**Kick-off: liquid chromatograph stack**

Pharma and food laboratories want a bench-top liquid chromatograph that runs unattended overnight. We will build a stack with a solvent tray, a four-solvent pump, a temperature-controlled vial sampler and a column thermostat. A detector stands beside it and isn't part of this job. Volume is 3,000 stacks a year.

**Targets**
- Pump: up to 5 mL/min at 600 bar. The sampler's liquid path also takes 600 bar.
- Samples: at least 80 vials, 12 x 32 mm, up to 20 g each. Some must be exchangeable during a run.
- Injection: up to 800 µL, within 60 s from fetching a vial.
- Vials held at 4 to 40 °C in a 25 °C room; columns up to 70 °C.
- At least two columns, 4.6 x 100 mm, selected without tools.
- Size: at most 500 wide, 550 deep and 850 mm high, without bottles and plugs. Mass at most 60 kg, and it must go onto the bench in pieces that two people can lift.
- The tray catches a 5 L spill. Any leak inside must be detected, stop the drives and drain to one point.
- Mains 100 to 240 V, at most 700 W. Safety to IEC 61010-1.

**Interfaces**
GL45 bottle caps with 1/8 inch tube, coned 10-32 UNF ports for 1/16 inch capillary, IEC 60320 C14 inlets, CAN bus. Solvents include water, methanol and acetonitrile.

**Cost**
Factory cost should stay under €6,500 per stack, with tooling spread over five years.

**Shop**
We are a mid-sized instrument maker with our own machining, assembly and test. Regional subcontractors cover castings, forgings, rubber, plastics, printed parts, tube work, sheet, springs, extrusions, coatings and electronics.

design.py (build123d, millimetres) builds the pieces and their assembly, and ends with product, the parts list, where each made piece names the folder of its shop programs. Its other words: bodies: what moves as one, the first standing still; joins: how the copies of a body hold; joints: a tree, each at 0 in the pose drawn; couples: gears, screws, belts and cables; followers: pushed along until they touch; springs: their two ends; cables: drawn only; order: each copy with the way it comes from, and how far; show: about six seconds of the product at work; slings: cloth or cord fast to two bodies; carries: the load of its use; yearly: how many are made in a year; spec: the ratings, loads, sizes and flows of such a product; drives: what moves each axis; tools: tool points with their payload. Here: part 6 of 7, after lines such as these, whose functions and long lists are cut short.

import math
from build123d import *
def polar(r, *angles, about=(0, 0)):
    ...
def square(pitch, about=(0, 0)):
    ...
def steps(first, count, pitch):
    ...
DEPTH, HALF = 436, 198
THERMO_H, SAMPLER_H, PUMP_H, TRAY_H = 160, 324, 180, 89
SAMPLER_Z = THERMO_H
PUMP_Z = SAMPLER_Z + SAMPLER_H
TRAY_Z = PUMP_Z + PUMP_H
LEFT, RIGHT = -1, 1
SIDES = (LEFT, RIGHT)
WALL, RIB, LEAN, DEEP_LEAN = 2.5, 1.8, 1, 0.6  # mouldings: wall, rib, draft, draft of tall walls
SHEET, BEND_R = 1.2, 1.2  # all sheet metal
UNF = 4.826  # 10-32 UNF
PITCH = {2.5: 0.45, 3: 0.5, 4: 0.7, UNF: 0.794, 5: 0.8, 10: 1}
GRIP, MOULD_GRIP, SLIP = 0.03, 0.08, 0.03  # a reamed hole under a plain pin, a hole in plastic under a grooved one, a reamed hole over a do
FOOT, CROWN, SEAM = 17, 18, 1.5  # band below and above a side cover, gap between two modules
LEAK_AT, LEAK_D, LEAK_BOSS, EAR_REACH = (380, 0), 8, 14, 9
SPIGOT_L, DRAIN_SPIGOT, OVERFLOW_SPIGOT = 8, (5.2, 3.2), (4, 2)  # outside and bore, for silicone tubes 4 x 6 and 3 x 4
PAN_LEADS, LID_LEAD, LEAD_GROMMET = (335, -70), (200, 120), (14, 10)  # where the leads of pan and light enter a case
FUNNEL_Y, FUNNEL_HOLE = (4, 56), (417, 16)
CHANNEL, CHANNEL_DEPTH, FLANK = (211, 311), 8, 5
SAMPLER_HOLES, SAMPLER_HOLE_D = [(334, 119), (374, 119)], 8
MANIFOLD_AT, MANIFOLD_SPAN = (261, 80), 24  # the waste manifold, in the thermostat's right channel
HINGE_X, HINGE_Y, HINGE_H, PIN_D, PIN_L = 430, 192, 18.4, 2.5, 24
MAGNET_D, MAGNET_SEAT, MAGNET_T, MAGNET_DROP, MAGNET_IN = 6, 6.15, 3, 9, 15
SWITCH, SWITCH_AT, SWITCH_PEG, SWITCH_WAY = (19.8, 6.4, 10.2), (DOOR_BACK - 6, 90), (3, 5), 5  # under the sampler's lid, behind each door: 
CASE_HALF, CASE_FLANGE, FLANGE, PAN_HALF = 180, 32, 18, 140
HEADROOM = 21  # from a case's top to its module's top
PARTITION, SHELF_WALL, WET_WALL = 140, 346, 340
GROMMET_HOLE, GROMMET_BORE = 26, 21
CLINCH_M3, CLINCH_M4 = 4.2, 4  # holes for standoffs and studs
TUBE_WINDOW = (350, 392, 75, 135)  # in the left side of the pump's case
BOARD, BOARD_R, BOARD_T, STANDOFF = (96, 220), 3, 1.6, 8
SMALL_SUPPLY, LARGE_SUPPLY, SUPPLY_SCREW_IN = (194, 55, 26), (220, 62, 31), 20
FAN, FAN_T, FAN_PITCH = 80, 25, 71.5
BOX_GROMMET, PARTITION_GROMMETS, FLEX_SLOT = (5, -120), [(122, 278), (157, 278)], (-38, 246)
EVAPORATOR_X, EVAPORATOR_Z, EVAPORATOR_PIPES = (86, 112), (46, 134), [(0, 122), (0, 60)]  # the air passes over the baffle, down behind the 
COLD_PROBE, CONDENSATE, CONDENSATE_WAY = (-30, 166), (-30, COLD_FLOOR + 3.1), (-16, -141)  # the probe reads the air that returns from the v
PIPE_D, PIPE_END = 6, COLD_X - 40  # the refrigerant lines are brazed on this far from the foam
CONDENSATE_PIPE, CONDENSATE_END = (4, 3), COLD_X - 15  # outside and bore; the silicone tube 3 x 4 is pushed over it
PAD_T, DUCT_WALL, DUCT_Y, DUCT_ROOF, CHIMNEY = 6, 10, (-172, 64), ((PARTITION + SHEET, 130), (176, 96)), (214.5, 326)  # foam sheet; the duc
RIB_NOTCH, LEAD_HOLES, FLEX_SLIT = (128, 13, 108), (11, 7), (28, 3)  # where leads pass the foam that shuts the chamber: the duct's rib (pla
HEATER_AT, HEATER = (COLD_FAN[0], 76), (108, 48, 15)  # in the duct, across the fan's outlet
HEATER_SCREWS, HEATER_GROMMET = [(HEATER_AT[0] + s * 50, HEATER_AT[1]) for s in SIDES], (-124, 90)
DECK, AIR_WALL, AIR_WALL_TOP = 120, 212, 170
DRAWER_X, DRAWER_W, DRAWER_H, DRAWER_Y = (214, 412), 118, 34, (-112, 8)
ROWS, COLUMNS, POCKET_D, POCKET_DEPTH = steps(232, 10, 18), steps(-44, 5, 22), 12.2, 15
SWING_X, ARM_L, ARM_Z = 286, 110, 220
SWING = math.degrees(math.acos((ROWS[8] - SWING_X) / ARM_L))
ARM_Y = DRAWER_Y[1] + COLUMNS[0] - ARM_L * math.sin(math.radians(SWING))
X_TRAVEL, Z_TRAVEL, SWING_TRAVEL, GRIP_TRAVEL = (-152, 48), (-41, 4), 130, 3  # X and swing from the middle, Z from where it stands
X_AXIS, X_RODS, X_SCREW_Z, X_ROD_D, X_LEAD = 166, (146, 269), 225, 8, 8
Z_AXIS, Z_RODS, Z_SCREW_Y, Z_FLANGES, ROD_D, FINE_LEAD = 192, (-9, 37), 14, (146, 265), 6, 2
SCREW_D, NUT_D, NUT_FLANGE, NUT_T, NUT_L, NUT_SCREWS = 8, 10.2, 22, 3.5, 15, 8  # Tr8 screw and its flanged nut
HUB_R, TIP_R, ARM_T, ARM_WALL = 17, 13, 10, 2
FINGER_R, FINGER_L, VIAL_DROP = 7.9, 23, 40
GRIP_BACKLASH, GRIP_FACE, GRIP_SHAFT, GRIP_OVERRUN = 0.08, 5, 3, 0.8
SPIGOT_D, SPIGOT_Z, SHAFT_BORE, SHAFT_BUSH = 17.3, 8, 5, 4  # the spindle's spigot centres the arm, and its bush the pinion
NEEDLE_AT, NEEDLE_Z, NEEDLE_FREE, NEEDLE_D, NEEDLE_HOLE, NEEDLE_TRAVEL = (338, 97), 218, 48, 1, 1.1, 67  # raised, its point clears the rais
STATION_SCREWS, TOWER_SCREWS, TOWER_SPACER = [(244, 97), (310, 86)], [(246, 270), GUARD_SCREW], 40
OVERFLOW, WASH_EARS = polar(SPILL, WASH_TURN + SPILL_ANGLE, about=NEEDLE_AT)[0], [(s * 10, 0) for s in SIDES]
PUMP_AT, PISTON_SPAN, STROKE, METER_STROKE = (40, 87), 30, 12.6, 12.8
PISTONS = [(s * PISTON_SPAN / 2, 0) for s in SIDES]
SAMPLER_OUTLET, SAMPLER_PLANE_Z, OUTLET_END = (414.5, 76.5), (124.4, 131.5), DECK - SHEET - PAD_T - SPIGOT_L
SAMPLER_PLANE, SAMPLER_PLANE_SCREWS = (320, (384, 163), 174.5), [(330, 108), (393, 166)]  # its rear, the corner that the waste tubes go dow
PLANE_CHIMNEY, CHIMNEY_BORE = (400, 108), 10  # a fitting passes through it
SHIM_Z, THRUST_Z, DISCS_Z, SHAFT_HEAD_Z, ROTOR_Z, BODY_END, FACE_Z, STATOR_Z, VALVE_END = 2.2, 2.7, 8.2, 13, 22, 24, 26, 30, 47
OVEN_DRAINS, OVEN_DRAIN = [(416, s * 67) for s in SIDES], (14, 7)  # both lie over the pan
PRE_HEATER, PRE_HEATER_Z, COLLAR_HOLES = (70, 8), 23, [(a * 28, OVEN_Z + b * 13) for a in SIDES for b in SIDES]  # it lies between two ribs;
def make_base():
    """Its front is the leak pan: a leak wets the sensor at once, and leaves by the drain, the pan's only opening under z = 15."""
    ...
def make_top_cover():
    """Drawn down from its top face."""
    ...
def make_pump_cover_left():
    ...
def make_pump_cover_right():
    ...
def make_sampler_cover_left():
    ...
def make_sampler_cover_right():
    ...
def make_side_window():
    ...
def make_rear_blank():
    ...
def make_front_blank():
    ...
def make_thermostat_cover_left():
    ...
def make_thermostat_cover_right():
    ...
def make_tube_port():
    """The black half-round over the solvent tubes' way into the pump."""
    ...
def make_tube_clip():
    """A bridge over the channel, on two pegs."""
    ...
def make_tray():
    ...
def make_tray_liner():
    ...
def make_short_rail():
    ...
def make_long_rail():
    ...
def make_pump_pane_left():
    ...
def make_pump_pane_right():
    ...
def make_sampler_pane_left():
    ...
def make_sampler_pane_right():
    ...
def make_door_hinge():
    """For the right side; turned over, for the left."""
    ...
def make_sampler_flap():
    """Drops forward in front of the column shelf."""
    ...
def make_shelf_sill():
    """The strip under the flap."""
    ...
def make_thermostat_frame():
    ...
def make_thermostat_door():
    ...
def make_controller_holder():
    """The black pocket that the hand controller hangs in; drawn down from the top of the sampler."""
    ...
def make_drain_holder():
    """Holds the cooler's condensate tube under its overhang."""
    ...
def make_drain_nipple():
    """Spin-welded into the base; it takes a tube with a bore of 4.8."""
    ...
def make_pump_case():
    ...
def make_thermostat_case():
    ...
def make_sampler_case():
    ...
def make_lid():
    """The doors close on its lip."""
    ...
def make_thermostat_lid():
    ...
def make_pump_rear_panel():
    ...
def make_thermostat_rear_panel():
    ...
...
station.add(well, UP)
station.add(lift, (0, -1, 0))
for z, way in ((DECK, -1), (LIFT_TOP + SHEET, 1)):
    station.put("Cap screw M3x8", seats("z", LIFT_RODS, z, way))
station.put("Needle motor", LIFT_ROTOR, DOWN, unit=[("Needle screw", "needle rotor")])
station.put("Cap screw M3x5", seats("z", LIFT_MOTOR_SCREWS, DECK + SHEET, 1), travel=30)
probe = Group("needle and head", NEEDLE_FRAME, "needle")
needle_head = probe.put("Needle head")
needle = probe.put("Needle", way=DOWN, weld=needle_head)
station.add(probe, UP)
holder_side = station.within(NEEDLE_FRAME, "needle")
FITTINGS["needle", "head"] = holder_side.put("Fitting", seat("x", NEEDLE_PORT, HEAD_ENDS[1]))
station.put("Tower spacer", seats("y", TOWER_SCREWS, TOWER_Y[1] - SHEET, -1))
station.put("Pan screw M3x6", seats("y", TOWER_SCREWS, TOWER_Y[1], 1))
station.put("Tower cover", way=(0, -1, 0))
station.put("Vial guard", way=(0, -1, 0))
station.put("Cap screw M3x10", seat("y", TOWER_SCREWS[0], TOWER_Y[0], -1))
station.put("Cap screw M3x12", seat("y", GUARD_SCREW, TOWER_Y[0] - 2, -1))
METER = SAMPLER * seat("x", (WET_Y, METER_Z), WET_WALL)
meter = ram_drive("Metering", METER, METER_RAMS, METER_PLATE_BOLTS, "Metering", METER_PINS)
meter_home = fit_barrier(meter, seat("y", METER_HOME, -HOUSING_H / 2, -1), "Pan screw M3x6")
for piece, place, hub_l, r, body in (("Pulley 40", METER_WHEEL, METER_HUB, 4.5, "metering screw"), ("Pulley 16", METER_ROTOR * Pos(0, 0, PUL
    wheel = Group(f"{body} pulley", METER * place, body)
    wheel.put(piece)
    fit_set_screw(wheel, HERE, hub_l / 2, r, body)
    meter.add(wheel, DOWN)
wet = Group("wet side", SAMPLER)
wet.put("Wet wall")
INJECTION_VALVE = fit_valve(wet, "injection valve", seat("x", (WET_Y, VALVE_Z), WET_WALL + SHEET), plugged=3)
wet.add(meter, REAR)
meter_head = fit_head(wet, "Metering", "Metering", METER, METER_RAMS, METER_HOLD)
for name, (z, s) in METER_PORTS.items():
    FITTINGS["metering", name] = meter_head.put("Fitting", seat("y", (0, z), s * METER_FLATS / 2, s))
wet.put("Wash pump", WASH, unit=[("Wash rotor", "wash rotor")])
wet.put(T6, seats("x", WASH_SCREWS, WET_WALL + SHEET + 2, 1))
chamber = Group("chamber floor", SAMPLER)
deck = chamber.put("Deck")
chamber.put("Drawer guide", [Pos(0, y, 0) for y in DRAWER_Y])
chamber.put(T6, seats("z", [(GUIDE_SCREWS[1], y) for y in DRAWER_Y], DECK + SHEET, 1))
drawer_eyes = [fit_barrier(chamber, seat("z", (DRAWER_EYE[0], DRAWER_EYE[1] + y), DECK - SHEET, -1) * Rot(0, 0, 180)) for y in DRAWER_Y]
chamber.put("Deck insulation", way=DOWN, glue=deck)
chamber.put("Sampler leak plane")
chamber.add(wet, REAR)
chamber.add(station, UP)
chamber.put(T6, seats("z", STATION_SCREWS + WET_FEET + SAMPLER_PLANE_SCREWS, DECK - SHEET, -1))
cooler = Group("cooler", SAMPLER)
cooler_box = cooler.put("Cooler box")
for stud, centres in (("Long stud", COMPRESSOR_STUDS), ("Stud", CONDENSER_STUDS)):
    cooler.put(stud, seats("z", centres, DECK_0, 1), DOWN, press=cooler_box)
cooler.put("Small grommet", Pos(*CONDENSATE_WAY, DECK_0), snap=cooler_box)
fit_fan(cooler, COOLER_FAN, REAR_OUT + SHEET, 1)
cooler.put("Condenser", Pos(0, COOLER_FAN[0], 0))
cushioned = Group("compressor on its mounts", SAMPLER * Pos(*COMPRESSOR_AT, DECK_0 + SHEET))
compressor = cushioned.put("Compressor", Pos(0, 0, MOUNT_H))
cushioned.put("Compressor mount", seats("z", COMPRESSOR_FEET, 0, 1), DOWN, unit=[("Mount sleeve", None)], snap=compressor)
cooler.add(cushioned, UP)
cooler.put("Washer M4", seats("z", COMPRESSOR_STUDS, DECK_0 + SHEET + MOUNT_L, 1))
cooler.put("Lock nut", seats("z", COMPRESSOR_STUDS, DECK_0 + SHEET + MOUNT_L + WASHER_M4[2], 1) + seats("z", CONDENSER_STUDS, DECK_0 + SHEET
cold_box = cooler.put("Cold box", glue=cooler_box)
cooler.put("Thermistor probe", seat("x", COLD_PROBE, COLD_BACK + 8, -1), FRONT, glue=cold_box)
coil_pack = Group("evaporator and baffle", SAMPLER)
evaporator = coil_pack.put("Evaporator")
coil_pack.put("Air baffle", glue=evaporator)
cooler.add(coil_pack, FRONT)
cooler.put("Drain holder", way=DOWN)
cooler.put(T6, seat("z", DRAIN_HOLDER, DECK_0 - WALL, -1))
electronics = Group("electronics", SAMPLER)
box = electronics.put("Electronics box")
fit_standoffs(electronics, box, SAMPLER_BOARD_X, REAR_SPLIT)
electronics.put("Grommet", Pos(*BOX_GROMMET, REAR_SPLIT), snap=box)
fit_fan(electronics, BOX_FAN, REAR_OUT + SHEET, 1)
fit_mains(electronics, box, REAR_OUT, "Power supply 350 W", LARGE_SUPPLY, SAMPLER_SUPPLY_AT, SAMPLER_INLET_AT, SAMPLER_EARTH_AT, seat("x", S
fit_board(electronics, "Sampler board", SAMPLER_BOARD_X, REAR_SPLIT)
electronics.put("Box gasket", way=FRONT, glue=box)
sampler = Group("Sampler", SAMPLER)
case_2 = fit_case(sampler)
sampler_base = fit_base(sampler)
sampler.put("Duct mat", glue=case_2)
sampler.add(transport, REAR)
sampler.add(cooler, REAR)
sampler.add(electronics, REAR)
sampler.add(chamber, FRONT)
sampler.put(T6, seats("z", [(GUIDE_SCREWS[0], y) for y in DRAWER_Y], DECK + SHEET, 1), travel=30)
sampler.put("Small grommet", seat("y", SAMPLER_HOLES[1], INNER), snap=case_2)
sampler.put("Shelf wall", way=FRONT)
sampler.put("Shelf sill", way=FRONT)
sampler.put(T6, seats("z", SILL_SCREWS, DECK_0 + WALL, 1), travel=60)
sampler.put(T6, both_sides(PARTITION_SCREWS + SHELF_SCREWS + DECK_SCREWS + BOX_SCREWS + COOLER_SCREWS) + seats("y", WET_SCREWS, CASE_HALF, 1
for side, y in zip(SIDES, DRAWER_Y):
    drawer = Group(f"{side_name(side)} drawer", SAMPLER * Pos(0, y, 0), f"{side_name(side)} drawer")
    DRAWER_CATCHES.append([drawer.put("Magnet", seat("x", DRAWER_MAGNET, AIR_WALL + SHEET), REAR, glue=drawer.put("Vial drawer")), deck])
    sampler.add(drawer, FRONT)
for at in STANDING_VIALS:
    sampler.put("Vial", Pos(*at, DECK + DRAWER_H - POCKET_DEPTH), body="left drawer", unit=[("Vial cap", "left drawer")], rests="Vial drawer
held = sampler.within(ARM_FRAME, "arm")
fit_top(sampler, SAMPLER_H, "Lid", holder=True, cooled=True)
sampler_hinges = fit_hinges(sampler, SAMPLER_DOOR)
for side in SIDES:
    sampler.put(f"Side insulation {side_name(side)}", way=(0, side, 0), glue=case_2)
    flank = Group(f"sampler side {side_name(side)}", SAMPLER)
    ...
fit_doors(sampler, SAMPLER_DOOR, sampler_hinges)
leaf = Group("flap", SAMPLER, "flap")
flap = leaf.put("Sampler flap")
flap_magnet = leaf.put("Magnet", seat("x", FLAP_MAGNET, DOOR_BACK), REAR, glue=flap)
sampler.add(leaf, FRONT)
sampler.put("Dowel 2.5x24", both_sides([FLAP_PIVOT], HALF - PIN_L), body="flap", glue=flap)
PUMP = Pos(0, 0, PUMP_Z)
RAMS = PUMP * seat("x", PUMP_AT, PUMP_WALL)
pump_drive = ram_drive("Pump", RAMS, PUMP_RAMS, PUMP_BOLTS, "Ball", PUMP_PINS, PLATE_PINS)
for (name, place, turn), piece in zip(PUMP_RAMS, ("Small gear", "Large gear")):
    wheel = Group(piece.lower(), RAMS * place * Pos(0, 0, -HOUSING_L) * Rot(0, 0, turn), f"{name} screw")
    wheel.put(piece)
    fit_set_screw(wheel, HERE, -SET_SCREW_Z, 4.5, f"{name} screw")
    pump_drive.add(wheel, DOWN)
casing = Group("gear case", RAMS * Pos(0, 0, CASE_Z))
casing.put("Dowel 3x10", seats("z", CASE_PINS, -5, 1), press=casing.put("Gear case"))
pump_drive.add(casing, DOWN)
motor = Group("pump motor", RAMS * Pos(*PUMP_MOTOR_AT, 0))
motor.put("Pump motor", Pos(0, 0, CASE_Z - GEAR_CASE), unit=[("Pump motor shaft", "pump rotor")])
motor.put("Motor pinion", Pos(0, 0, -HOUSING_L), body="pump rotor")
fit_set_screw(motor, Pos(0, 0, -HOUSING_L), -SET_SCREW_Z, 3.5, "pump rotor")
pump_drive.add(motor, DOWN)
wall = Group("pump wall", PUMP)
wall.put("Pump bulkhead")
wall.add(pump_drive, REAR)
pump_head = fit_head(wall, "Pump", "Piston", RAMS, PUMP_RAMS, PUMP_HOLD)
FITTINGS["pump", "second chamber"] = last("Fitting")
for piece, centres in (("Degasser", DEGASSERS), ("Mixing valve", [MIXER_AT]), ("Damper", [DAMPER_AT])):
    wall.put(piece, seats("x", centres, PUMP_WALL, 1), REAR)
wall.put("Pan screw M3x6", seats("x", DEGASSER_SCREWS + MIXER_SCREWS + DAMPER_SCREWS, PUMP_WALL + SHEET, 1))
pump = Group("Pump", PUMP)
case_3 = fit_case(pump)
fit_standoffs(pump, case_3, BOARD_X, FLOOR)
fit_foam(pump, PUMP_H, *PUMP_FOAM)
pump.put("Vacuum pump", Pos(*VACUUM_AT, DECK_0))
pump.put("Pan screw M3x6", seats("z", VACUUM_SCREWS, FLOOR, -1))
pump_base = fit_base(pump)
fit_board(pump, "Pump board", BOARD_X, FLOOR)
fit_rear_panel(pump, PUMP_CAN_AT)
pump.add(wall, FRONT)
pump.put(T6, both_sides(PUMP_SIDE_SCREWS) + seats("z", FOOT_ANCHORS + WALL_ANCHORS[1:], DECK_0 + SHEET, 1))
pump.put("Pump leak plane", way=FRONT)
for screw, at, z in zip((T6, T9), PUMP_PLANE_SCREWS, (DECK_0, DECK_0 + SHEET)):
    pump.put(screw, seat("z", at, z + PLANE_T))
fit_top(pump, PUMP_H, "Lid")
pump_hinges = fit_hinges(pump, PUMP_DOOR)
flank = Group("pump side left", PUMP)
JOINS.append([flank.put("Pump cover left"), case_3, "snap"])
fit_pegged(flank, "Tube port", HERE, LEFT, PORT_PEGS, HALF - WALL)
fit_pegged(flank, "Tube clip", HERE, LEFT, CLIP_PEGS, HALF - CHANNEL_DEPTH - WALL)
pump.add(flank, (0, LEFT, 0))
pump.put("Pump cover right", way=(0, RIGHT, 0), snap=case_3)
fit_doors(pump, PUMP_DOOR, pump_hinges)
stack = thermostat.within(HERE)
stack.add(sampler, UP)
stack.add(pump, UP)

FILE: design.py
KINDS = {
    "mains": (4, "brown rubber", "blue rubber"), "earth": (2.4, "green rubber"), "power": (3.6, "red rubber", "black rubber"), "motor": (3, "grey rubber", "black rubber"),
    "lead": (2, "red rubber", "black rubber"), "signal": (1.2, "white rubber", "black rubber"), "wire": (1.2, "red rubber"),
    "flex": (1, "white plastic", "white plastic"), "solvent": (3.2, "clear"), "hose": (3, "white rubber"), "capillary": (0.8, "stainless steel"),
    "loop": (1.6, "white plastic"), "waste": (1.6, "clear"), "overflow": (4, "clear"), "drain": (6, "clear"), "refrigerant": (4, "copper"), "throttle": (1.8, "copper"),
}
CABLE_BEND = 4  # radius over diameter
FAN_FACE, FAN_SIDE = ((-30, -29, FAN_T), UP), ((20, FAN / 2, FAN_T - 8), (0, 1, 0))
INLET_LIVE, INLET_EARTH, CAN_BACK, KEY_BACK = ((0, 14, -INLET_DEPTH), DOWN), ((0, -12, -INLET_DEPTH), DOWN), ((0, 0, -CAN_DEPTH), DOWN), ((0, 0, -BUTTON_DEPTH), DOWN)
PAIR_OFF_MIDDLE = {"button": -1, "CAN": -2.5, "compressor": 2, "mixer": 3.75, "left cut-out": -1.25, "right cut-out": -1.25}
PAIR_OFF_MIDDLE |= dict.fromkeys(("pressure", "X home", "needle home", "metering home", "left drawer", "right drawer"), 1.25)
SENSOR_SIDE, SENSOR_BACK, LEAK_SIDE = ((-4.5, 0, 2.4), REAR), ((0, 0, SENSOR_L), UP), ((0, LEAK_D / 2, -3), (0, 1, 0))
PROBE_END, FITTING_END = ((0, 0, PROBE_L), UP), ((0, 0, FITTING_L), UP)


def end(copy, at, way):
    """A cable's end on a copy: the body, the point and the way out."""
    piece, number = copy.rsplit("-", 1)
    place = PLACES[piece][int(number) - 1]
    return next(body for body, members in BODIES.items() if copy in members), Vector(spot(place, at)), Vector(heading(place, way))

def socket(module, name):
    x, y = (REAR_SOCKETS | SECOND_ROW).get(name) or (SOCKET_X, SOCKETS[module][name])
    return end(f"{module} board-1", (x + PAIR_OFF_MIDDLE.get(name, 0), y, BOARD_T + SOCKET_H), UP)


def terminal(copy, side, across):
    """On a power supply: mains on the right, 24 V on the left."""
    long, _, high = LARGE_SUPPLY if "350" in copy else SMALL_SUPPLY
    return end(copy, (side * (long / 2 - 6), across, high - 10), UP)


def plug(copy, side, length):
    return end(copy, (0, -side / 2 - 4, 4 - length), (0, -1, 0))


def nipple(copy, at, z):
    return end(copy, (*at, z + NIPPLE_L), UP)


def fitting(*port):
    return end(FITTINGS[port], *FITTING_END)


def pre_heater_end(number, way):
    return end(f"Pre-heater-{number}", (0, way * PRE_HEATER[0] / 2, PRE_HEATER[1] / 2), (0, way, 0))


def column_end(number, way):
    return end(f"Column-{number}", (0, 0, way * COLUMN_L / 2), (0, 0, way))


def peltier_edge(number, way, across):
    return end(f"Peltier element-{number}", (way * PELTIER[0] / 2, across, PELTIER[1] / 2), (way, 0, 0))


def cable(kind, start, finish, *corners):
    """Its strands, side by side. It leaves both ends straight and is rounded at each corner. A corner is (x, y, z) on the frame, or (body, x, y, z)."""
    d, *colours = KINDS[kind]
    radius = CABLE_BEND * d
    marks = [start[:2], (start[0], start[1] + start[2] * radius), *((c[0], Vector(c[1:])) if len(c) == 4 else ("frame", Vector(c)) for c in corners), (finish[0], finish[1] + finish[2] * radius), finish[:2]]
    through = [(start[0], start[1], start[2])]
    for (_, before), (body, here), (_, after) in zip(marks, marks[1:], marks[2:]):
        into, onward = (here - before).normalized(), (after - here).normalized()
        back = radius * math.tan(math.radians(into.get_angle(onward)) / 2)
        through += [(body, here - into * back, into), (body, here + onward * back, onward)]
    through.append((finish[0], finish[1], -finish[2]))
    kept = [mark for k, mark in enumerate(through) if k == 0 or (mark[1] - through[k - 1][1]).length > 0.3]
    strand, across = d / len(colours), [Plane((0, 0, 0), z_dir=start[2]).x_dir]
    for (_, _, into), (_, _, onward) in zip(kept, kept[1:]):
        across.append(across[-1] - (into + onward) * (across[-1].dot(onward) / (1 + into.dot(onward))))
    return [{"d": strand, "finish": colour, "through": [[body, [round(v, 2) for v in at + side * shift], [round(v, 3) for v in way]] for (body, at, way), side in zip(kept, across)]}
            for colour, shift in zip(colours, steps((strand - d) / 2, len(colours), strand))]


def through_partition(k, across, up):
    """The leads lie side by side in the holes of the partition's foam, and fill them."""
    y, z = PARTITION_GROMMETS[k]
    return [(x, y + across, SAMPLER_Z + z + up) for x in (PARTITION - 17, PARTITION + 12)]


def through_rib(across):
    """Down behind the deck, and forward through the notch in the air duct's rib."""
    y, z = RIB_NOTCH[0] + across, SAMPLER_Z + RIB_NOTCH[2] + 2.3
    return [(CHIMNEY[0] - 16, y, SAMPLER_Z + PARTITION_GROMMETS[0][1] - 12), (CHIMNEY[0] - 14, y, z), (CHIMNEY[0] + 22, y, z)]


def through_side(across, up):
    """Over the leak plane's rim, and out at the sampler's hole."""
    x, z = SAMPLER_HOLES[1][0] + across, SAMPLER_Z + SAMPLER_HOLES[1][1] + up
    return [(x, SAMPLER_PLANE[1][1] + 1, SAMPLER_Z + SAMPLER_PLANE_Z[1] + 4 + up), (x, CASE_HALF - 3.5, z), (x, HALF + 17, z)]


def solvent_way(k):
    """Over the tray's rim, down the channel, under the clip and in at the port."""
    y, rim = CHANNEL_DEPTH - HALF - 4, TRAY_Z + TRAY_H
    return [(217 + 6 * k, -150, rim + 42), (216 + 6 * k, y, rim + 36), (217 + 6 * k, y, rim), (233 + 4 * k, y, TRAY_Z + FOOT), (249 + 4.6 * k, y, PUMP_Z + 161), (266 + 6 * k, y, PUMP_Z + 131 + k),
            (290 + 2 * k, y, PUMP_Z + 106 + 6 * k), (CHANNEL[1], y + 2, PUMP_Z + 97 + 7.5 * k), (TUBE_WINDOW[0] - 8, y + 5, PUMP_Z + 97 + 7.5 * k)]


def wash_way():
    """Over the tray's right rim, down that side's channel and in at the sampler's hole."""
    (x, z), y, rim = SAMPLER_HOLES[1], HALF - CHANNEL_DEPTH + 3, TRAY_Z + TRAY_H
    return [(280, 150, rim + 14), (280, y, rim + 14), (280, y, SAMPLER_Z + z + 60), (306, HALF + 5, SAMPLER_Z + z + 16), (x - 30, HALF + 17, SAMPLER_Z + z + 8), *through_side(2.3, 0)[::-1]]


LOOP_X, LOOP_Y, LOOP_R, LOOP_Z, LOOP_TURNS = 415.5, (126, 170.5), 6.5, (205, 173, 245), 44  # left top, middle of the bow, right top


def sample_loop():
    """1.8 m of tube with a bore of 0.8 hold the 900 microlitres; its coil hangs in a bow before the valve."""
    (left, right), (end_z, bow_z, start_z) = LOOP_Y, LOOP_Z
    bow = (right - left) / 2
    fall, arc = start_z - bow_z, math.pi * bow
    corners = []
    for k in range(4 * LOOP_TURNS + 1):
        along = (fall + arc + end_z - bow_z) * k / (4 * LOOP_TURNS)
        (out, forward), = polar(LOOP_R * math.sqrt(2), 135 + 90 * k)
        (y, z), = polar(bow + out, -math.degrees(min(max(along - fall, 0), arc) / bow), about=(left + bow, bow_z))
        corners.append((LOOP_X + forward, y, SAMPLER_Z + z + max(fall - along, along - fall - arc, 0)))
    return corners


def pan(number, at):
    """A drain tube's mouth, in a base's leak pan."""
    return end(f"Base-{number}", (*at, SEAM + WALL + 4), UP)


def waste_inlet(k):
    return end("Waste manifold-1", (MANIFOLD_INLETS[k], MANIFOLD[1] / 2 + NIPPLE_L, MANIFOLD[2] / 2), (0, 1, 0))


def waste_way(k, across, up):
    """Out at the sampler's hole, beside the wash solvent's tube, and down the channel to an inlet of the manifold."""
    down = MANIFOLD_AT[0] - MANIFOLD_INLETS[k]
    return [*through_side(across, up), (down, HALF + 4, SAMPLER_Z + SAMPLER_HOLES[1][1] - 70), (down, HALF - CHANNEL_DEPTH / 2, THERMO_H)]


def funnel(number):
    return end(f"Top cover-{number}", (*FUNNEL_HOLE, SHEET - HEADROOM - SPIGOT_L), DOWN)


CABLES = [
    # thermostat
    *cable("mains", end("Mains inlet-1", *INLET_LIVE), terminal("Power supply 200 W-1", RIGHT, -10), (40, 125, 84)),
    *cable("earth", end("Mains inlet-1", *INLET_EARTH), end("Earth tag-1", (9, 0, 4.4), UP), (34, 130, 57)),
    *cable("earth", end("Earth tag-1", (15, 0, 4.4), UP), terminal("Power supply 200 W-1", RIGHT, 12), (27, 99, 74)),
    *cable("power", terminal("Power supply 200 W-1", LEFT, 0), socket("Thermostat", "supply")),
    *cable("motor", end("CAN socket-1", *CAN_BACK), socket("Thermostat", "CAN"), (30, -79, 74)),
    *cable("lead", socket("Thermostat", "button"), end("Power button-1", *KEY_BACK), (290, -16, 60), (323, -18, 59), (331, -40, 29), (333, -70, 29), (333, -72, 12), (337, -116, 12), (396, -116, 11)),
    *cable("lead", socket("Thermostat", "leak"), end("Leak sensor-1", *LEAK_SIDE), (270, -19, 58), (327, -21, 58), (335, -40, 31), (332, -67, 29), (337, -70, 17), (358, -68, 17), (379, -40, 13)),
    *cable("lead", socket("Thermostat", "light"), end("Status light-1", *KEY_BACK), (198, 120, 118), (200, 120, 145), (403, 124, 146)),
    *cable("lead", socket("Thermostat", "left fan"), end("Fan-1", *FAN_FACE)),
    *cable("lead", socket("Thermostat", "right fan"), end("Fan-2", *FAN_FACE)),
    *cable("motor", socket("Thermostat", "valve"), end("Valve motor-1", (0, -LIFT_MOTOR[0] / 2 - 2, 0.5 - GEARBOX[1] - LIFT_MOTOR[1]), DOWN)),
    *cable("lead", socket("Thermostat", "left Peltiers"), peltier_edge(1, -1, -13), (275, -22, 98), (322, -23, 98), (345, -26, 92), (375, -27, 92)),
    *cable("wire", peltier_edge(1, 1, -15), peltier_edge(2, -1, -15)),
    *cable("wire", peltier_edge(1, 1, 15), peltier_edge(2, -1, 15)),
    *cable("lead", socket("Thermostat", "left cut-out"), end("Thermal cut-out-1", *PROBE_END), (275, -22, 62), (322, -23, 62), (345, -28, 65)),
    *cable("lead", socket("Thermostat", "left probe"), end("Thermistor probe-1", *PROBE_END), (275, -22, 94), (322, -23, 94), (345, -28, 90)),
    *cable("lead", socket("Thermostat", "right Peltiers"), peltier_edge(3, -1, -13), (275, 22, 60), (322, 23, 60), (345, 26, 64), (375, 27, 64)),
    *cable("wire", peltier_edge(3, 1, -15), peltier_edge(4, -1, -15)),
    *cable("wire", peltier_edge(3, 1, 15), peltier_edge(4, -1, 15)),
    *cable("lead", socket("Thermostat", "right cut-out"), end("Thermal cut-out-2", *PROBE_END), (275, 22, 94), (322, 23, 94), (345, 28, 91)),
    *cable("lead", socket("Thermostat", "right probe"), end("Thermistor probe-2", *PROBE_END), (275, 22, 64), (322, 23, 64), (345, 28, 66)),
    # sampler
    *cable("mains", end("Mains inlet-2", *INLET_LIVE), terminal("Power supply 350 W-1", RIGHT, -10), (8, 147, 432)),
    *cable("earth", end("Mains inlet-2", *INLET_EARTH), end("Earth tag-2", (9, 0, 4.4), UP), (2, 148, 391)),
    *cable("earth", end("Earth tag-2", (15, 0, 4.4), UP), terminal("Power supply 350 W-1", RIGHT, 12), (0, 145, 402)),
    *cable("power", terminal("Power supply 350 W-1", LEFT, 0), socket("Sampler", "supply")),
    *cable("motor", end("CAN socket-2", *CAN_BACK), socket("Sampler", "CAN"), (4, 135, 396)),
    *cable("lead", socket("Sampler", "button"), end("Power button-2", *KEY_BACK), *through_partition(0, -3.8, -1.2), *through_rib(-1.6), (252, 126, 225), (334, 80, 205), (333, -70, 196), (333, -72, 172), (337, -116, 172), (396, -116, 171)),
    *cable("lead", socket("Sampler", "leak"), end("Leak sensor-2", *LEAK_SIDE), *through_partition(0, -1.6, -0.4), *through_rib(0.8), (320, 124, 266), (356, 80, 266), (380, -20, 200)),
    *cable("lead", socket("Sampler", "light"), end("Status light-2", *KEY_BACK), *through_partition(0, -2.4, 3.4), (199, 120, 446), (200, 120, 469), (403, 124, 470)),
    *cable("power", socket("Sampler", "compressor"), end("Compressor-1", (-14, -58, 84), UP), (28, -124, 398), (9, -118, 366)),
    *cable("lead", socket("Sampler", "cold fan"), end("Fan-3", (20, -FAN / 2, FAN_T - 8), (0, -1, 0)), (22, -94, 392), (6, -123, 368), (44, -160, 340), (86, -164, 312), (137, -154, 289)),
    *cable("lead", socket("Sampler", "heater"), end("Heater-1", (-HEATER[0] / 2, HEATER_GROMMET[1] - HEATER_AT[1], 11), REAR), (24, -128, 395), (5, -127, 366), (42, -163, 340), (87, -167, 313), (138, -155, 291),
           (137, -128, 290), (124, HEATER_GROMMET[0], 272), (124, HEATER_GROMMET[0], SAMPLER_Z + HEATER_GROMMET[1])),
    *cable("lead", socket("Sampler", "probe"), end("Thermistor probe-3", *PROBE_END), (4, -100, 392), (2, -117, 363)),
    *cable("lead", socket("Sampler", "cooler fan"), end("Fan-4", *FAN_SIDE), (11, -121, 392)),
    *cable("lead", socket("Sampler", "box fan"), end("Fan-5", *FAN_FACE), (74, -88, 395)),
    *cable("motor", socket("Sampler", "X motor"), plug("X motor-1", *X_MOTOR[:2]), *through_partition(0, -1.6, -3.2)),
    *cable("signal", socket("Sampler", "X home"), end(x_home, *SENSOR_SIDE), *through_partition(0, -4.4, 1.4), (147, 108, 459), (147, -175, 459), (150, -175, 350)),
    *cable("motor", socket("Sampler", "needle motor"), plug("Needle motor-1", *LIFT_MOTOR[:2]), *through_partition(1, -1.4, -1), *through_rib(-4.4)),
    *cable("lead", socket("Sampler", "needle home"), end(needle_home, *SENSOR_SIDE), *through_partition(0, -0.3, 4.3), (240, 127, 454), (262, 126, 454)),
    *cable("motor", socket("Sampler", "valve"), plug("Valve motor-2", LIFT_MOTOR[0], GEARBOX[1] + LIFT_MOTOR[1]), *through_partition(0, 3.4, -1.2), (196, 137, 424), (236, 149, 305)),
    *cable("motor", socket("Sampler", "metering"), end("Metering motor-1", (-7, -METER_MOTOR[0] / 2 - 2, 4 - METER_MOTOR[1]), REAR), *through_partition(0, 2.2, 2.6), (229, 128, 456)),
    *cable("lead", socket("Sampler", "wash"), end("Wash pump-1", (0, -14, -26), (0, -1, 0)), *through_partition(1, 2.2, -0.8), (245, 177, 415), (289, 176, 408)),
    *cable("motor", socket("Sampler", "wash port"), end("Wash port motor-1", (-WASH_MOTOR[0] / 2, 0, 4 - WASH_MOTOR[1]), REAR), *through_partition(1, 0.3, 1.7), (196, 158, 434), (232, 132, 296), (324, 126, 296), (326, 100, 296)),
    *cable("signal", socket("Sampler", "metering home"), end(meter_home, *SENSOR_SIDE), *through_partition(0, 0.6, 0.2), (194, 124, 432), (225, 126, 358), (272, 127, 358)),
    *cable("signal", socket("Sampler", "left drawer"), end(drawer_eyes[0], *SENSOR_BACK), *through_partition(0, 1.2, -4.2), *through_rib(3), (320, 127, 264), (360, 92, 264)),
    *cable("signal", socket("Sampler", "right drawer"), end(drawer_eyes[1], *SENSOR_BACK), *through_partition(0, 2.8, -4.1), *through_rib(4.8), (320, 130, 264), (360, 96, 264)),
    # the door switches, in series: close under the lid to the right one, and on to the left one
    *cable("lead", socket("Sampler", "doors"), end("Door switch-2", (3.75, 0, -SWITCH[2]), DOWN), *through_partition(1, -1.3, 2.2), (182, 136, 461), (388, 136, 461)),
    *cable("lead", end("Door switch-2", (-3.75, 0, -SWITCH[2]), DOWN), end("Door switch-1", (3.75, 0, -SWITCH[2]), DOWN)),
    # the arm: a flat cable rolls behind the X carriage, and loops lead on to the Z carriage and the swing axis
    *cable("flex", socket("Sampler", "arm"), end("Flex junction-1", (JUNCTION[0] / 2, 0, 11), FRONT), (132, -38, 406), (146, -38, 406), (146, -10, 396), (146, 16, 396), (152, 16, 408)),
    *cable("lead", end("Flex junction-1", (0, JUNCTION[1] / 2, 11), (0, 1, 0)), plug("Z motor-1", *LIFT_MOTOR[:2]), ("x carriage", 152, -85, 292), ("x carriage", 172, -54, 276)),
    *cable("lead", end("Flex junction-1", (-10, -JUNCTION[1] / 2, 9), (0, -1, 0)), end(z_home, *SENSOR_BACK), ("x carriage", 154, -95, 445)),
    *cable("lead", end("Flex junction-1", (10, -JUNCTION[1] / 2, 9), (0, -1, 0)), plug("Swing motor-1", *SWING_MOTOR[:2]),
          ("x carriage", 154, -74, 442), ("x carriage", 192, -46, 442), ("z carriage", 210, -73, 442)),
    *cable("lead", end("Flex junction-1", (0, -JUNCTION[1] / 2, 9), (0, -1, 0)), end("Grip motor-1", (0, -GRIP_MOTOR[0] / 2, 2 - GRIP_MOTOR[1]), (0, -1, 0)),
          ("x carriage", 154, -85, 452), ("x carriage", 194, -46, 452), ("z carriage", 212, -76, 452), ("z carriage", 262, -74, 452)),
    *cable("signal", end("Flex junction-1", (5, -JUNCTION[1] / 2, 9), (0, -1, 0)), end(swing_home, *SENSOR_BACK),
          ("x carriage", 154, -80, 448), ("x carriage", 193, -46, 448), ("z carriage", 211, -74, 448), ("z carriage", 250, -82, 446), ("z carriage", 252, -114, 440), ("z carriage", 252, -114, 408)),
    # cooler
    *cable("refrigerant", end("Compressor-1", (-COMPRESSOR[0] / 2, 0, 70), REAR), end("Condenser-1", (12, 40, CONDENSER[2]), UP), (-9, -27, 322)),
    *cable("throttle", end("Condenser-1", (12, CONDENSER[0] / 2, 45), (0, 1, 0)), end("Evaporator-1", (PIPE_END, *EVAPORATOR_PIPES[1]), REAR), (4, -28, 220)),
    *cable("refrigerant", end("Evaporator-1", (PIPE_END, *EVAPORATOR_PIPES[0]), REAR), end("Compressor-1", (0, 0, COMPRESSOR[1]), UP), (-2, 0, 325)),
    *cable("overflow", end("Evaporator-1", (CONDENSATE_END, *CONDENSATE), REAR), end("Cooler box-1", (*CONDENSATE_WAY, 6), UP), (-16, -34, 199), (*CONDENSATE_WAY, 198)),
    # pump
    *cable("mains", end("Mains inlet-3", *INLET_LIVE), terminal("Power supply 200 W-2", RIGHT, -10), (40, 125, 568)),
    *cable("earth", end("Mains inlet-3", *INLET_EARTH), end("Earth tag-3", (9, 0, 4.4), UP), (34, 130, 541)),
    *cable("earth", end("Earth tag-3", (15, 0, 4.4), UP), terminal("Power supply 200 W-2", RIGHT, 12), (27, 99, 558)),
    *cable("power", terminal("Power supply 200 W-2", LEFT, 0), socket("Pump", "supply")),
    *cable("motor", end("CAN socket-3", *CAN_BACK), socket("Pump", "CAN")),
    *cable("lead", socket("Pump", "button"), end("Power button-3", *KEY_BACK), (128, -84, 566), (262, -88, 560), (310, -88, 524), (333, -74, 520), (333, -72, 496), (337, -116, 496), (396, -116, 495)),
    *cable("lead", socket("Pump", "leak"), end("Leak sensor-3", *LEAK_SIDE), (128, -80, 568), (262, -84, 562), (308, -85, 520), (331, -69, 513), (337, -69, 501), (358, -68, 501), (379, -40, 497)),
    *cable("lead", socket("Pump", "light"), end("Status light-3", *KEY_BACK), (128, 92, 582), (172, 112, 586), (176, 124, 606), (199, 121, 622), (200, 120, 649), (403, 124, 650)),
    *cable("lead", socket("Pump", "fan"), end("Fan-6", *FAN_FACE)),
    *cable("power", socket("Pump", "motor"), plug("Pump motor-1", *PUMP_MOTOR[:2]), (129, 76, 563), (177, 121, 559), (185, 115, 524)),
    *cable("motor", socket("Pump", "mixer"), end("Mixing valve-1", (-10.5, 10.5, -48), DOWN), (132, -76, 566)),
    *cable("motor", socket("Pump", "pressure"), end("Damper-1", (0, 0, -DAMPER[1]), DOWN), (134, -82, 573)),
    *cable("lead", socket("Pump", "vacuum"), end("Vacuum pump-1", (-18, 0, 40), UP), (130, -77, 565)),
    *cable("hose", end("Vacuum pump-1", (18, 0, VACUUM_PUMP[2]), UP), end("Degasser-3", (0, 16, -DEGASSER[2]), DOWN), (252, -93, 574)),
    *cable("hose", end("Degasser-3", (0, -16, -DEGASSER[2]), DOWN), end("Degasser-1", (0, -16, -DEGASSER[2]), DOWN)),
    *cable("hose", end("Degasser-1", (0, 16, -DEGASSER[2]), DOWN), end("Degasser-2", (0, -16, -DEGASSER[2]), DOWN)),
    *cable("hose", end("Degasser-2", (0, 16, -DEGASSER[2]), DOWN), end("Degasser-4", (0, 16, -DEGASSER[2]), DOWN)),
    # the solvent's way, from the bottles to the column
    *cable("solvent", end("Bottle cap-1", (0, 0, BOTTLE_CAP_H), UP), nipple("Degasser-1", DEGASSER_PORTS[1], 4), *solvent_way(0), (367, -170, 567)),
    *cable("solvent", end("Bottle cap-2", (0, 0, BOTTLE_CAP_H), UP), nipple("Degasser-3", DEGASSER_PORTS[1], 4), *solvent_way(1), (367, -170, 577)),
    *cable("solvent", end("Bottle cap-4", (0, 0, BOTTLE_CAP_H), UP), nipple("Degasser-4", DEGASSER_PORTS[1], 4), *solvent_way(2), (367, -170, 601)),
    *cable("solvent", end("Bottle cap-3", (0, 0, BOTTLE_CAP_H), UP), nipple("Degasser-2", DEGASSER_PORTS[1], 4), *solvent_way(3), (367, -170, 607)),
    *cable("solvent", nipple("Degasser-1", DEGASSER_PORTS[0], 4), nipple("Mixing valve-1", MIXER_PORTS[2], MIXER_NOSE), (375, -84, 537)),
    *cable("solvent", nipple("Degasser-3", DEGASSER_PORTS[0], 4), nipple("Mixing valve-1", MIXER_PORTS[3], MIXER_NOSE), (375, -74, 533)),
    *cable("solvent", nipple("Degasser-4", DEGASSER_PORTS[0], 4), nipple("Mixing valve-1", MIXER_PORTS[0], MIXER_NOSE), (375, -57, 562)),
    *cable("solvent", nipple("Degasser-2", DEGASSER_PORTS[0], 4), nipple("Mixing valve-1", MIXER_PORTS[1], MIXER_NOSE), (375, -74, 561)),
    *cable("solvent", nipple("Mixing valve-1", (0, 0), MIXER_NOSE), end("Inlet valve-1", (0, 0, CHECK_VALVE_L), UP), (392, 10, 519)),
    *cable("capillary", end("Outlet valve-1", (0, 0, CHECK_VALVE_L), UP), nipple("Damper-1", DAMPER_PORTS[1], 4), (391, 17, 614)),
    *cable("capillary", nipple("Damper-1", DAMPER_PORTS[0], 4), fitting("pump", "second chamber"), (380, 5, 542)),
    *cable("capillary", end("Purge valve-1", (13, 0, 8), FRONT), fitting("injection valve", 1), (402, 72, 594), (409, 64, 589), (418, -14, 500), (418, -14, 452), (409, 149, 352)),
    *cable("capillary", fitting("injection valve", 2), fitting("metering", "in")),
    *cable("loop", fitting("metering", "out"), fitting("needle", "head"), (404, 149, 422), (422, 150, 414), *sample_loop(), (414, 133, 383), (402, 129, 426), (366, 127, 421), ("needle", 365, 110, 388)),
    *cable("capillary", fitting("needle", "seat"), fitting("injection valve", 5), (340, 114, 304), (374, 117, 305)),
    *cable("capillary", fitting("injection valve", 6), fitting("column valve", 1), *[(*PLANE_CHIMNEY, SAMPLER_Z + DECK + rise) for rise in (22, -18)], (418, -13, 200), (418, -14, 130), (419, -10, 92)),
    *cable("capillary", fitting("column valve", 2), pre_heater_end(2, -1), (404, 50, 56)),
    *cable("capillary", pre_heater_end(2, 1), column_end(3, 1), (407, 146, 55), (408, 169, 56)),
    *cable("capillary", column_end(3, -1), fitting("column valve", 3)),
    *cable("capillary", fitting("column valve", 6), pre_heater_end(1, -1), (404, -50, 56)),
    *cable("capillary", pre_heater_end(1, 1), column_end(1, 1), (407, -146, 55), (408, -169, 56)),
    *cable("capillary", column_end(1, -1), fitting("column valve", 5)),
    # the column valve's port 4 is the stack's outlet, for a detector's capillary; the two upper columns are spares
    # needle wash; all waste stays in closed tubes, down to the manifold and on to the waste bottle
    *cable("hose", end("Bottle cap-5", (0, 0, BOTTLE_CAP_H), UP), end("Wash pump-1", (9, -19, 12), (0, -1, 0)), *wash_way(), (382, 142, 298), (402, 128, 312), (418, 135, 378), (418, 164, 403)),
    *cable("hose", end("Wash pump-1", (-9, -19, 12), (0, -1, 0)), end("Hose barb-1", (0, 0, BARB_L), UP), (370, 121, 403), (370, 86, 403), (369, 86, 372)),
    *cable("overflow", end("Seat cap-1", (*OVERFLOW, SEAT_Z - SPIGOT_L), DOWN), waste_inlet(1), (372, 144, 295), *waste_way(1, -1.9, 0)),
    *cable("waste", fitting("injection valve", 4), waste_inlet(0), (404, 130, 336), (398, 133, 304), (376, 150, 301), *waste_way(0, 0.8, 2.8)),
    *cable("waste", end("Purge valve-1", (-11, 0, 12), REAR), waste_inlet(2), (412, 30, 590), (419, -12, 500), (418, -12, 452), (416, 112, 420), (404, 118, 296), (375, 140, 293.5), *waste_way(2, 0.8, -2.8)),
    # a leak falls from pan to pan, and leaves by the lowest drain
    *cable("drain", funnel(2), end("Sampler leak plane-1", (402, 168, SAMPLER_PLANE_Z[1] - 0.5), UP), (402, 174, 426), (402, 174, 345)),
    *cable("drain", end("Sampler leak plane-1", (*SAMPLER_OUTLET, OUTLET_END), DOWN), pan(2, (400, 90))),
    *cable("drain", funnel(1), pan(1, (OVEN_DRAINS[1][0], OVEN_DRAINS[1][1] - 3))),
]


# ================================================================ the product
WHITE, BLACK, SMOKED = "#f0f0f4 plastic", "black plastic", "#17191d plastic"
STANDARDS = {"Cap screw": "ISO4762", "Set screw": "ISO4026", "Tapping screw": "TAPPING", "Dowel": "ISO2338"}
X_DRIVE = "lead screw stepper motor 17 x 40 with encoder, Tr8 x 8, 230 long, 0.42 N m, 1.2 A"
Z_DRIVE = "lead screw stepper motor 14 x 28 with encoder, Tr8 x 2, 124 long, 0.12 N m, 0.8 A"
NEEDLE_DRIVE = "lead screw stepper motor 14 x 28 with encoder, Tr8 x 2, 160 long, 0.12 N m, 0.8 A"
SWING_DRIVE = "NEMA stepper motor 11 with encoder, 28 x 26, round shaft 5, 0.05 N m, 0.6 A"
GRIP_DRIVE = "can-stack stepper motor 25 x 16 with encoder, long double-ended shaft 3, 0.02 N m, 0.3 A"
METER_DRIVE = "NEMA stepper motor 17 with encoder, 42 x 34, round shaft 5, 0.26 N m, 1 A"
PUMP_DRIVE = "three-phase reluctance servo motor with encoder, 56 x 41, D shaft 8, 0.5 N m, 24 V 2 A"
VALVE_DRIVE = "stepper motor 14 x 28 with encoder and planetary gearbox 27:1, 2.5 N m, 0.8 A"
METER_SCREW = "lead screw and bronze nut Tr10 x 2, 80 long, 4 kN moving, 8 kN at rest"  # at rest it locks itself against the 4.3 kN of 600 bar, with 12.5 N/mm2 on its flanks
COMPRESSOR_MOUNT = "rubber mounting grommet 14 x 15 for a 9 mm hole, 35 Shore A, with steel sleeve for M4"
WASH_DRIVE = "peristaltic pump with gear motor, 24 V 5 W, 100 rpm"
PORT_DRIVE = "can-stack stepper motor 15 with encoder and gearbox 50:1, D shaft 3, 0.05 N m, 0.3 A"


def made(material, finish, *names):
    return {name: {"folder": name.lower().replace(" ", "_"), "material": material, "finish": finish} for name in names}


def unit(bought, material, finish, grams, **more):
    return {"bought": bought, "material": material, "finish": finish, "grams": grams, **more}


def thread(d, pitch, at, start, end, male=False):
    return {"male": male, "d": d, "pitch": pitch, "from": [*at, start], "to": [*at, end]}


def motor_threads(motor):
    return [thread(motor[4], PITCH[motor[4]], at, 0, -TAP_DEPTH) for at in square(motor[3])]


def ear_threads(screws, centre, depth):
    return [thread(3, PITCH[3], (u - centre[0], v - centre[1]), 0, depth) for u, v in screws]


def hub_thread(hub, inside, outside):
    return {"male": False, "d": 3, "pitch": PITCH[3], "from": [0, inside, hub / 2], "to": [0, outside, hub / 2]}


VALVE_THREAD, FITTING_THREAD = thread(10, PITCH[10], (0, 0), 1, 1 - VALVE_THREAD_L, True), thread(UNF, PITCH[UNF], (0, 0), 1, -NUT_THREAD, True)


def joint(name, kind, on, place, span=None, way=UP, moves=None, **more):
    return {"name": name, "type": kind, "on": on, "moves": moves or name, "at": spot(place), "axis": heading(place, way), **({"range": span} if span else {}), **more}


def couple(follows, drive, between, **how):
    return {"follows": follows, "drive": drive, "between": between, **how}


def drive(name, motor, rotor, rated, peak, speed):
    return {"joint": name, "by": [motor, rotor], "rated": rated, "peak": peak, "speed": speed}

def copies(name, shape):
    return [place * shape for place in PLACES[name]]


DOOR_OPEN, FLAP_OPEN, OVEN_OPEN = 100, 90, 90
DOORS = [(f"{module} door {side_name(s)}", frame, s) for module, frame in (("sampler", SAMPLER), ("pump", PUMP)) for s in SIDES]
PLUNGERS = [("metering", METER, METER_STROKE), ("first", RAMS * Pos(*PISTONS[0]), STROKE), ("second", RAMS * Pos(*PISTONS[1]), STROKE / 2)]
X_RANGE, SWING_RANGE = [end - ARM_Y for end in X_TRAVEL], [s * SWING_TRAVEL - SWING for s in SIDES]
GRIP_AXIS = ARM_WALL + GRIP_COIL[0] / 2 + 0.05
TO_NEEDLE = math.degrees(math.acos((NEEDLE_AT[0] - SWING_X) / ARM_L))  # the swing that puts the vial under the needle
AT_NEEDLE = NEEDLE_AT[1] - ARM_L * math.sin(math.radians(TO_NEEDLE)) - ARM_Y
ON_SEAT = CAP_TOP + VIAL_DROP - ARM_Z  # the vial stands on the seat's cap while it is pierced
TO_REAR = math.degrees(math.acos((ROWS[0] - SWING_X) / ARM_L))  # and over the rearmost row, where it is set down
AT_REAR = DRAWER_Y[1] + COLUMNS[2] - ARM_L * math.sin(math.radians(TO_REAR)) - ARM_Y
OPEN_DOORS = {name: DOOR_OPEN for name, _, _ in DOORS[:2]}

if __name__ == "__main__":
    assembly = Compound(children=[
        *copies("Pump cover left", make_pump_cover_left()),  # Pump cover left
        *copies("Pump cover right", make_pump_cover_right()),  # Pump cover right
        *copies("Sampler cover left", make_sampler_cover_left()),  # Sampler cover left
        *copies("Sampler cover right", make_sampler_cover_right()),  # Sampler cover right
        *copies("Thermostat cover left", make_thermostat_cover_left()),  # Thermostat cover left
        *copies("Thermostat cover right", make_thermostat_cover_right()),  # Thermostat cover right
        *copies("Base", make_base()),  # Base
        *copies("Top cover", make_top_cover()),  # Top cover
        *copies("Rear blank", make_rear_blank()),  # Rear blank
        *copies("Front blank", make_front_blank()),  # Front blank
        *copies("Tube clip", make_tube_clip()),  # Tube clip
        *copies("Tray", make_tray()),  # Tray
        *copies("Short rail", make_short_rail()),  # Short rail
        *copies("Long rail", make_long_rail()),  # Long rail
        *copies("Sampler flap", make_sampler_flap()),  # Sampler flap
        *copies("Shelf sill", make_shelf_sill()),  # Shelf sill
        *copies("Thermostat frame", make_thermostat_frame()),  # Thermostat frame
        *copies("Thermostat door", make_thermostat_door()),  # Thermostat door
        *copies("Drain holder", make_drain_holder()),  # Drain holder
        *copies("Vial guard", make_vial_guard()),  # Vial guard
        *copies("Drain nipple", make_drain_nipple()),  # Drain nipple
        *copies("Controller holder", make_controller_holder()),  # Controller holder
        *copies("Tower cover", make_tower_cover()),  # Tower cover
        *copies("Arm", make_arm()),  # Arm
        *copies("Arm cover", make_arm_cover()),  # Arm cover
        *copies("Pump pane left", make_pump_pane_left()),  # Pump pane left
        *copies("Pump pane right", make_pump_pane_right()),  # Pump pane right
        *copies("Sampler pane left", make_sampler_pane_left()),  # Sampler pane left
        *copies("Sampler pane right", make_sampler_pane_right()),  # Sampler pane right
        *copies("Side window", make_side_window()),  # Side window
        *copies("Tube port", make_tube_port()),  # Tube port
        *copies("Tray liner", make_tray_liner()),  # Tray liner
        *copies("Vial drawer", make_vial_drawer()),  # Vial drawer
        *copies("Pump leak plane", make_pump_leak_plane()),  # Pump leak plane
        *copies("Sampler leak plane", make_sampler_leak_plane()),  # Sampler leak plane
        *copies("Oven gutter", make_oven_gutter()),  # Oven gutter
        *copies("Wash port", make_wash_port()),  # Wash port
        *copies("Seat cap", make_seat_cap()),  # Seat cap
        *copies("Z carriage", make_z_carriage()),  # Z carriage
        *copies("Door hinge", make_door_hinge()),  # Door hinge
        *copies("Jaw", make_jaw()),  # Jaw
        *copies("X stop", make_x_stop()),  # X stop
        *copies("Needle seat", make_needle_seat()),  # Needle seat
        *copies("Rotor seal", make_rotor_seal()),  # Rotor seal
        *copies("Pump foam", make_pump_foam()),  # Pump foam
        *copies("Thermostat foam", make_thermostat_foam()),  # Thermostat foam
        *copies("Cold box", make_cold_box()),  # Cold box
        *copies("Air duct", make_air_duct()),  # Air duct
        *copies("Oven liner", make_oven_liner()),  # Oven liner
        *copies("Air baffle", make_air_baffle()),  # Air baffle
        *copies("Duct mat", make_duct_mat()),  # Duct mat
        *copies("Deck insulation", make_deck_insulation()),  # Deck insulation
        *copies("Lid insulation", make_lid_insulation()),  # Lid insulation
        *copies("Partition insulation", make_partition_insulation()),  # Partition insulation
        *copies("Side insulation left", make_side_insulation_left()),  # Side insulation left
        *copies("Side insulation right", make_side_insulation_right()),  # Side insulation right
        *copies("Door insulation", make_door_insulation()),  # Door insulation
        *copies("Valve collar", make_valve_collar()),  # Valve collar
        *copies("Box gasket", make_box_gasket()),  # Box gasket
        *copies("Pump case", make_pump_case()),  # Pump case
        *copies("Sampler case", make_sampler_case()),  # Sampler case
        *copies("Thermostat case", make_thermostat_case()),  # Thermostat case
        *copies("Lid", make_lid()),  # Lid
        *copies("Thermostat lid", make_thermostat_lid()),  # Thermostat lid
        *copies("Pump rear panel", make_pump_rear_panel()),  # Pump rear panel
        *copies("Thermostat rear panel", make_thermostat_rear_panel()),  # Thermostat rear panel
        *copies("Thermostat bulkhead", make_thermostat_bulkhead()),  # Thermostat bulkhead
        *copies("Valve bracket", make_valve_bracket()),  # Valve bracket
        *copies("Drive foot", make_drive_foot()),  # Drive foot
        *copies("Door striker", make_door_striker()),  # Door striker
        *copies("Pump bulkhead", make_pump_bulkhead()),  # Pump bulkhead
        *copies("Partition", make_partition()),  # Partition
        *copies("Shelf wall", make_shelf_wall()),  # Shelf wall
        *copies("Wet wall", make_wet_wall()),  # Wet wall
        *copies("Drawer guide", make_drawer_guide()),  # Drawer guide
        *copies("Transport frame", make_transport_frame()),  # Transport frame
        *copies("Needle frame", make_needle_frame()),  # Needle frame
        *copies("Pump bearing plate", make_pump_bearing_plate()),  # Pump bearing plate
        *copies("Metering bearing plate", make_metering_bearing_plate()),  # Metering bearing plate
        *copies("Grip spring", make_grip_spring()),  # Grip spring
        *copies("Piston spring", make_piston_spring()),  # Piston spring
        *copies("Metering spring", make_metering_spring()),  # Metering spring
        *copies("Seat spring", make_seat_spring()),  # Seat spring
        *copies("Electronics box", make_electronics_box()),  # Electronics box
        *copies("Cooler box", make_cooler_box()),  # Cooler box
        *copies("Deck", make_deck()),  # Deck
        *copies("Pump head", make_pump_head()),  # Pump head
        *copies("Metering head", make_metering_head()),  # Metering head
        *copies("Stator head", make_stator_head()),  # Stator head
        *copies("Needle", make_needle()),  # Needle
        *copies("Needle head", make_needle_head()),  # Needle head
        *copies("Valve shaft", make_valve_shaft()),  # Valve shaft
        *copies("Stator ring", make_stator_ring()),  # Stator ring
        *copies("Swing spindle", make_swing_spindle()),  # Swing spindle
        *copies("Piston holder", make_piston_holder()),  # Piston holder
        *copies("Metering holder", make_metering_holder()),  # Metering holder
        *copies("X rod", make_x_rod()),  # X rod
        *copies("Z rod", make_z_rod()),  # Z rod
        *copies("Needle rod", make_needle_rod()),  # Needle rod
        *copies("Z stop", make_z_stop()),  # Z stop
        *copies("Pulley spacer", make_pulley_spacer()),  # Pulley spacer
        *copies("Valve body", make_valve_body()),  # Valve body
        *copies("Grip motor seat", make_grip_motor_seat()),  # Grip motor seat
        *copies("Needle arm", make_needle_arm()),  # Needle arm
        *copies("Pump spring housing", make_pump_spring_housing()),  # Pump spring housing
        *copies("Metering spring housing", make_metering_spring_housing()),  # Metering spring housing
        *copies("X carriage", make_x_carriage()),  # X carriage
        *copies("Pump drive housing", make_pump_drive_housing()),  # Pump drive housing
        *copies("Metering drive housing", make_metering_drive_housing()),  # Metering drive housing
        *copies("Thermal block", make_thermal_block()),  # Thermal block
        *copies("Heat sink", make_heat_sink()),  # Heat sink
        *copies("Gear case", make_gear_case()),  # Gear case
        *copies("Ram", make_ram()),  # Ram
        *copies("Piston guide", make_piston_guide()),  # Piston guide
        *copies("Metering guide", make_metering_guide()),  # Metering guide
        *copies("Small gear", make_small_gear()),  # Small gear
        *copies("Motor pinion", make_motor_pinion()),  # Motor pinion
        *copies("Large gear", make_large_gear()),  # Large gear
        *copies("Grip pinion", make_grip_pinion()),  # Grip pinion
        *copies("Pump board", make_pump_board()),  # Pump board
        *copies("Sampler board", make_sampler_board()),  # Sampler board
        *copies("Thermostat board", make_thermostat_board()),  # Thermostat board
        *copies("Bearing 7000 inner", inner_ring(7000)),  # Bearing 7000 inner
        *copies("Bearing 7000 outer", outer_ring(7000)),  # Bearing 7000 outer
        *copies("Bearing 6800 inner", inner_ring(6800)),  # Bearing 6800 inner
        *copies("Bearing 6800 outer", outer_ring(6800)),  # Bearing 6800 outer
        *copies("Lock nut", make_lock_nut()),  # Lock nut
        *copies("Washer M3", tube(3.2, 7, 0, 0.5)),  # Washer M3
        *copies("Washer M4", tube(*WASHER_M4[:2], 0, WASHER_M4[2])),  # Washer M4
        *copies("Stud", dowel(4, 12)),  # Stud
        *copies("Long stud", dowel(4, 25)),  # Long stud
        *copies("Door stay", make_door_stay()),  # Door stay
        *copies("Standoff", tube(3, CLINCH_M3, 0, STANDOFF)),  # Standoff
        *copies("Ball", make_ball()),  # Ball
        *copies("Magnet", dowel(MAGNET_D, MAGNET_T, 0.2)),  # Magnet
        *copies("Pan screw M3x6", pan_screw(3, 6, pointed=False)),  # Pan screw M3x6
        *copies("Fan screw", pan_screw(5, 10, pointed=False)),  # Fan screw
        *copies("Bush 6", bush(ROD_D, 4, 12)),  # Bush 6
        *copies("Bush 8", bush(X_ROD_D, 10, 15)),  # Bush 8
        *copies("Shaft bush", tube(GRIP_SHAFT + SLIP, SHAFT_BORE + 0.02, 0, SHAFT_BUSH)),  # Shaft bush
        *copies("Disc spring", make_disc_spring()),  # Disc spring
        *copies("Shim", tube(13, 19, SHIM_Z, THRUST_Z)),  # Shim
        *copies("Thrust bearing race", tube(10.2, 18, THRUST_Z, THRUST_SPLIT)),  # Thrust bearing race
        *copies("Thrust bearing cage", tube(10, 18, THRUST_SPLIT, DISCS_Z)),  # Thrust bearing cage
        *copies("Small grommet", grommet(*LEAD_GROMMET, 1.5)),  # Small grommet
        *copies("Push-on ring", make_push_on_ring()),  # Push-on ring
        *copies("Grooved pin 2.5x24", dowel(PIN_D, PIN_L)),  # Grooved pin 2.5x24
        *copies("Grooved pin 2.5x32", dowel(PIN_D, 32)),  # Grooved pin 2.5x32
        *copies("Tower spacer", tube(3, 6, 0, TOWER_SPACER)),  # Tower spacer
        *copies("Grommet", grommet(GROMMET_HOLE, GROMMET_BORE, 2)),  # Grommet
        *copies("X motor", stepper(*X_MOTOR)),  # X motor
        *copies("X screw", motor_shaft(SCREW_D, -X_MOTOR[1], X_SCREW_L)),  # X screw
        *copies("X nut", make_lead_nut()),  # X nut
        *copies("Z motor", stepper(*LIFT_MOTOR)),  # Z motor
        *copies("Z screw", motor_shaft(SCREW_D, -LIFT_MOTOR[1], Z_SCREW_L)),  # Z screw
        *copies("Z nut", make_lead_nut()),  # Z nut

        *copies("Needle motor", stepper(*LIFT_MOTOR)),  # Needle motor
        *copies("Needle screw", motor_shaft(SCREW_D, -LIFT_MOTOR[1], LIFT_SCREW_L)),  # Needle screw
        *copies("Needle nut", make_lead_nut()),  # Needle nut
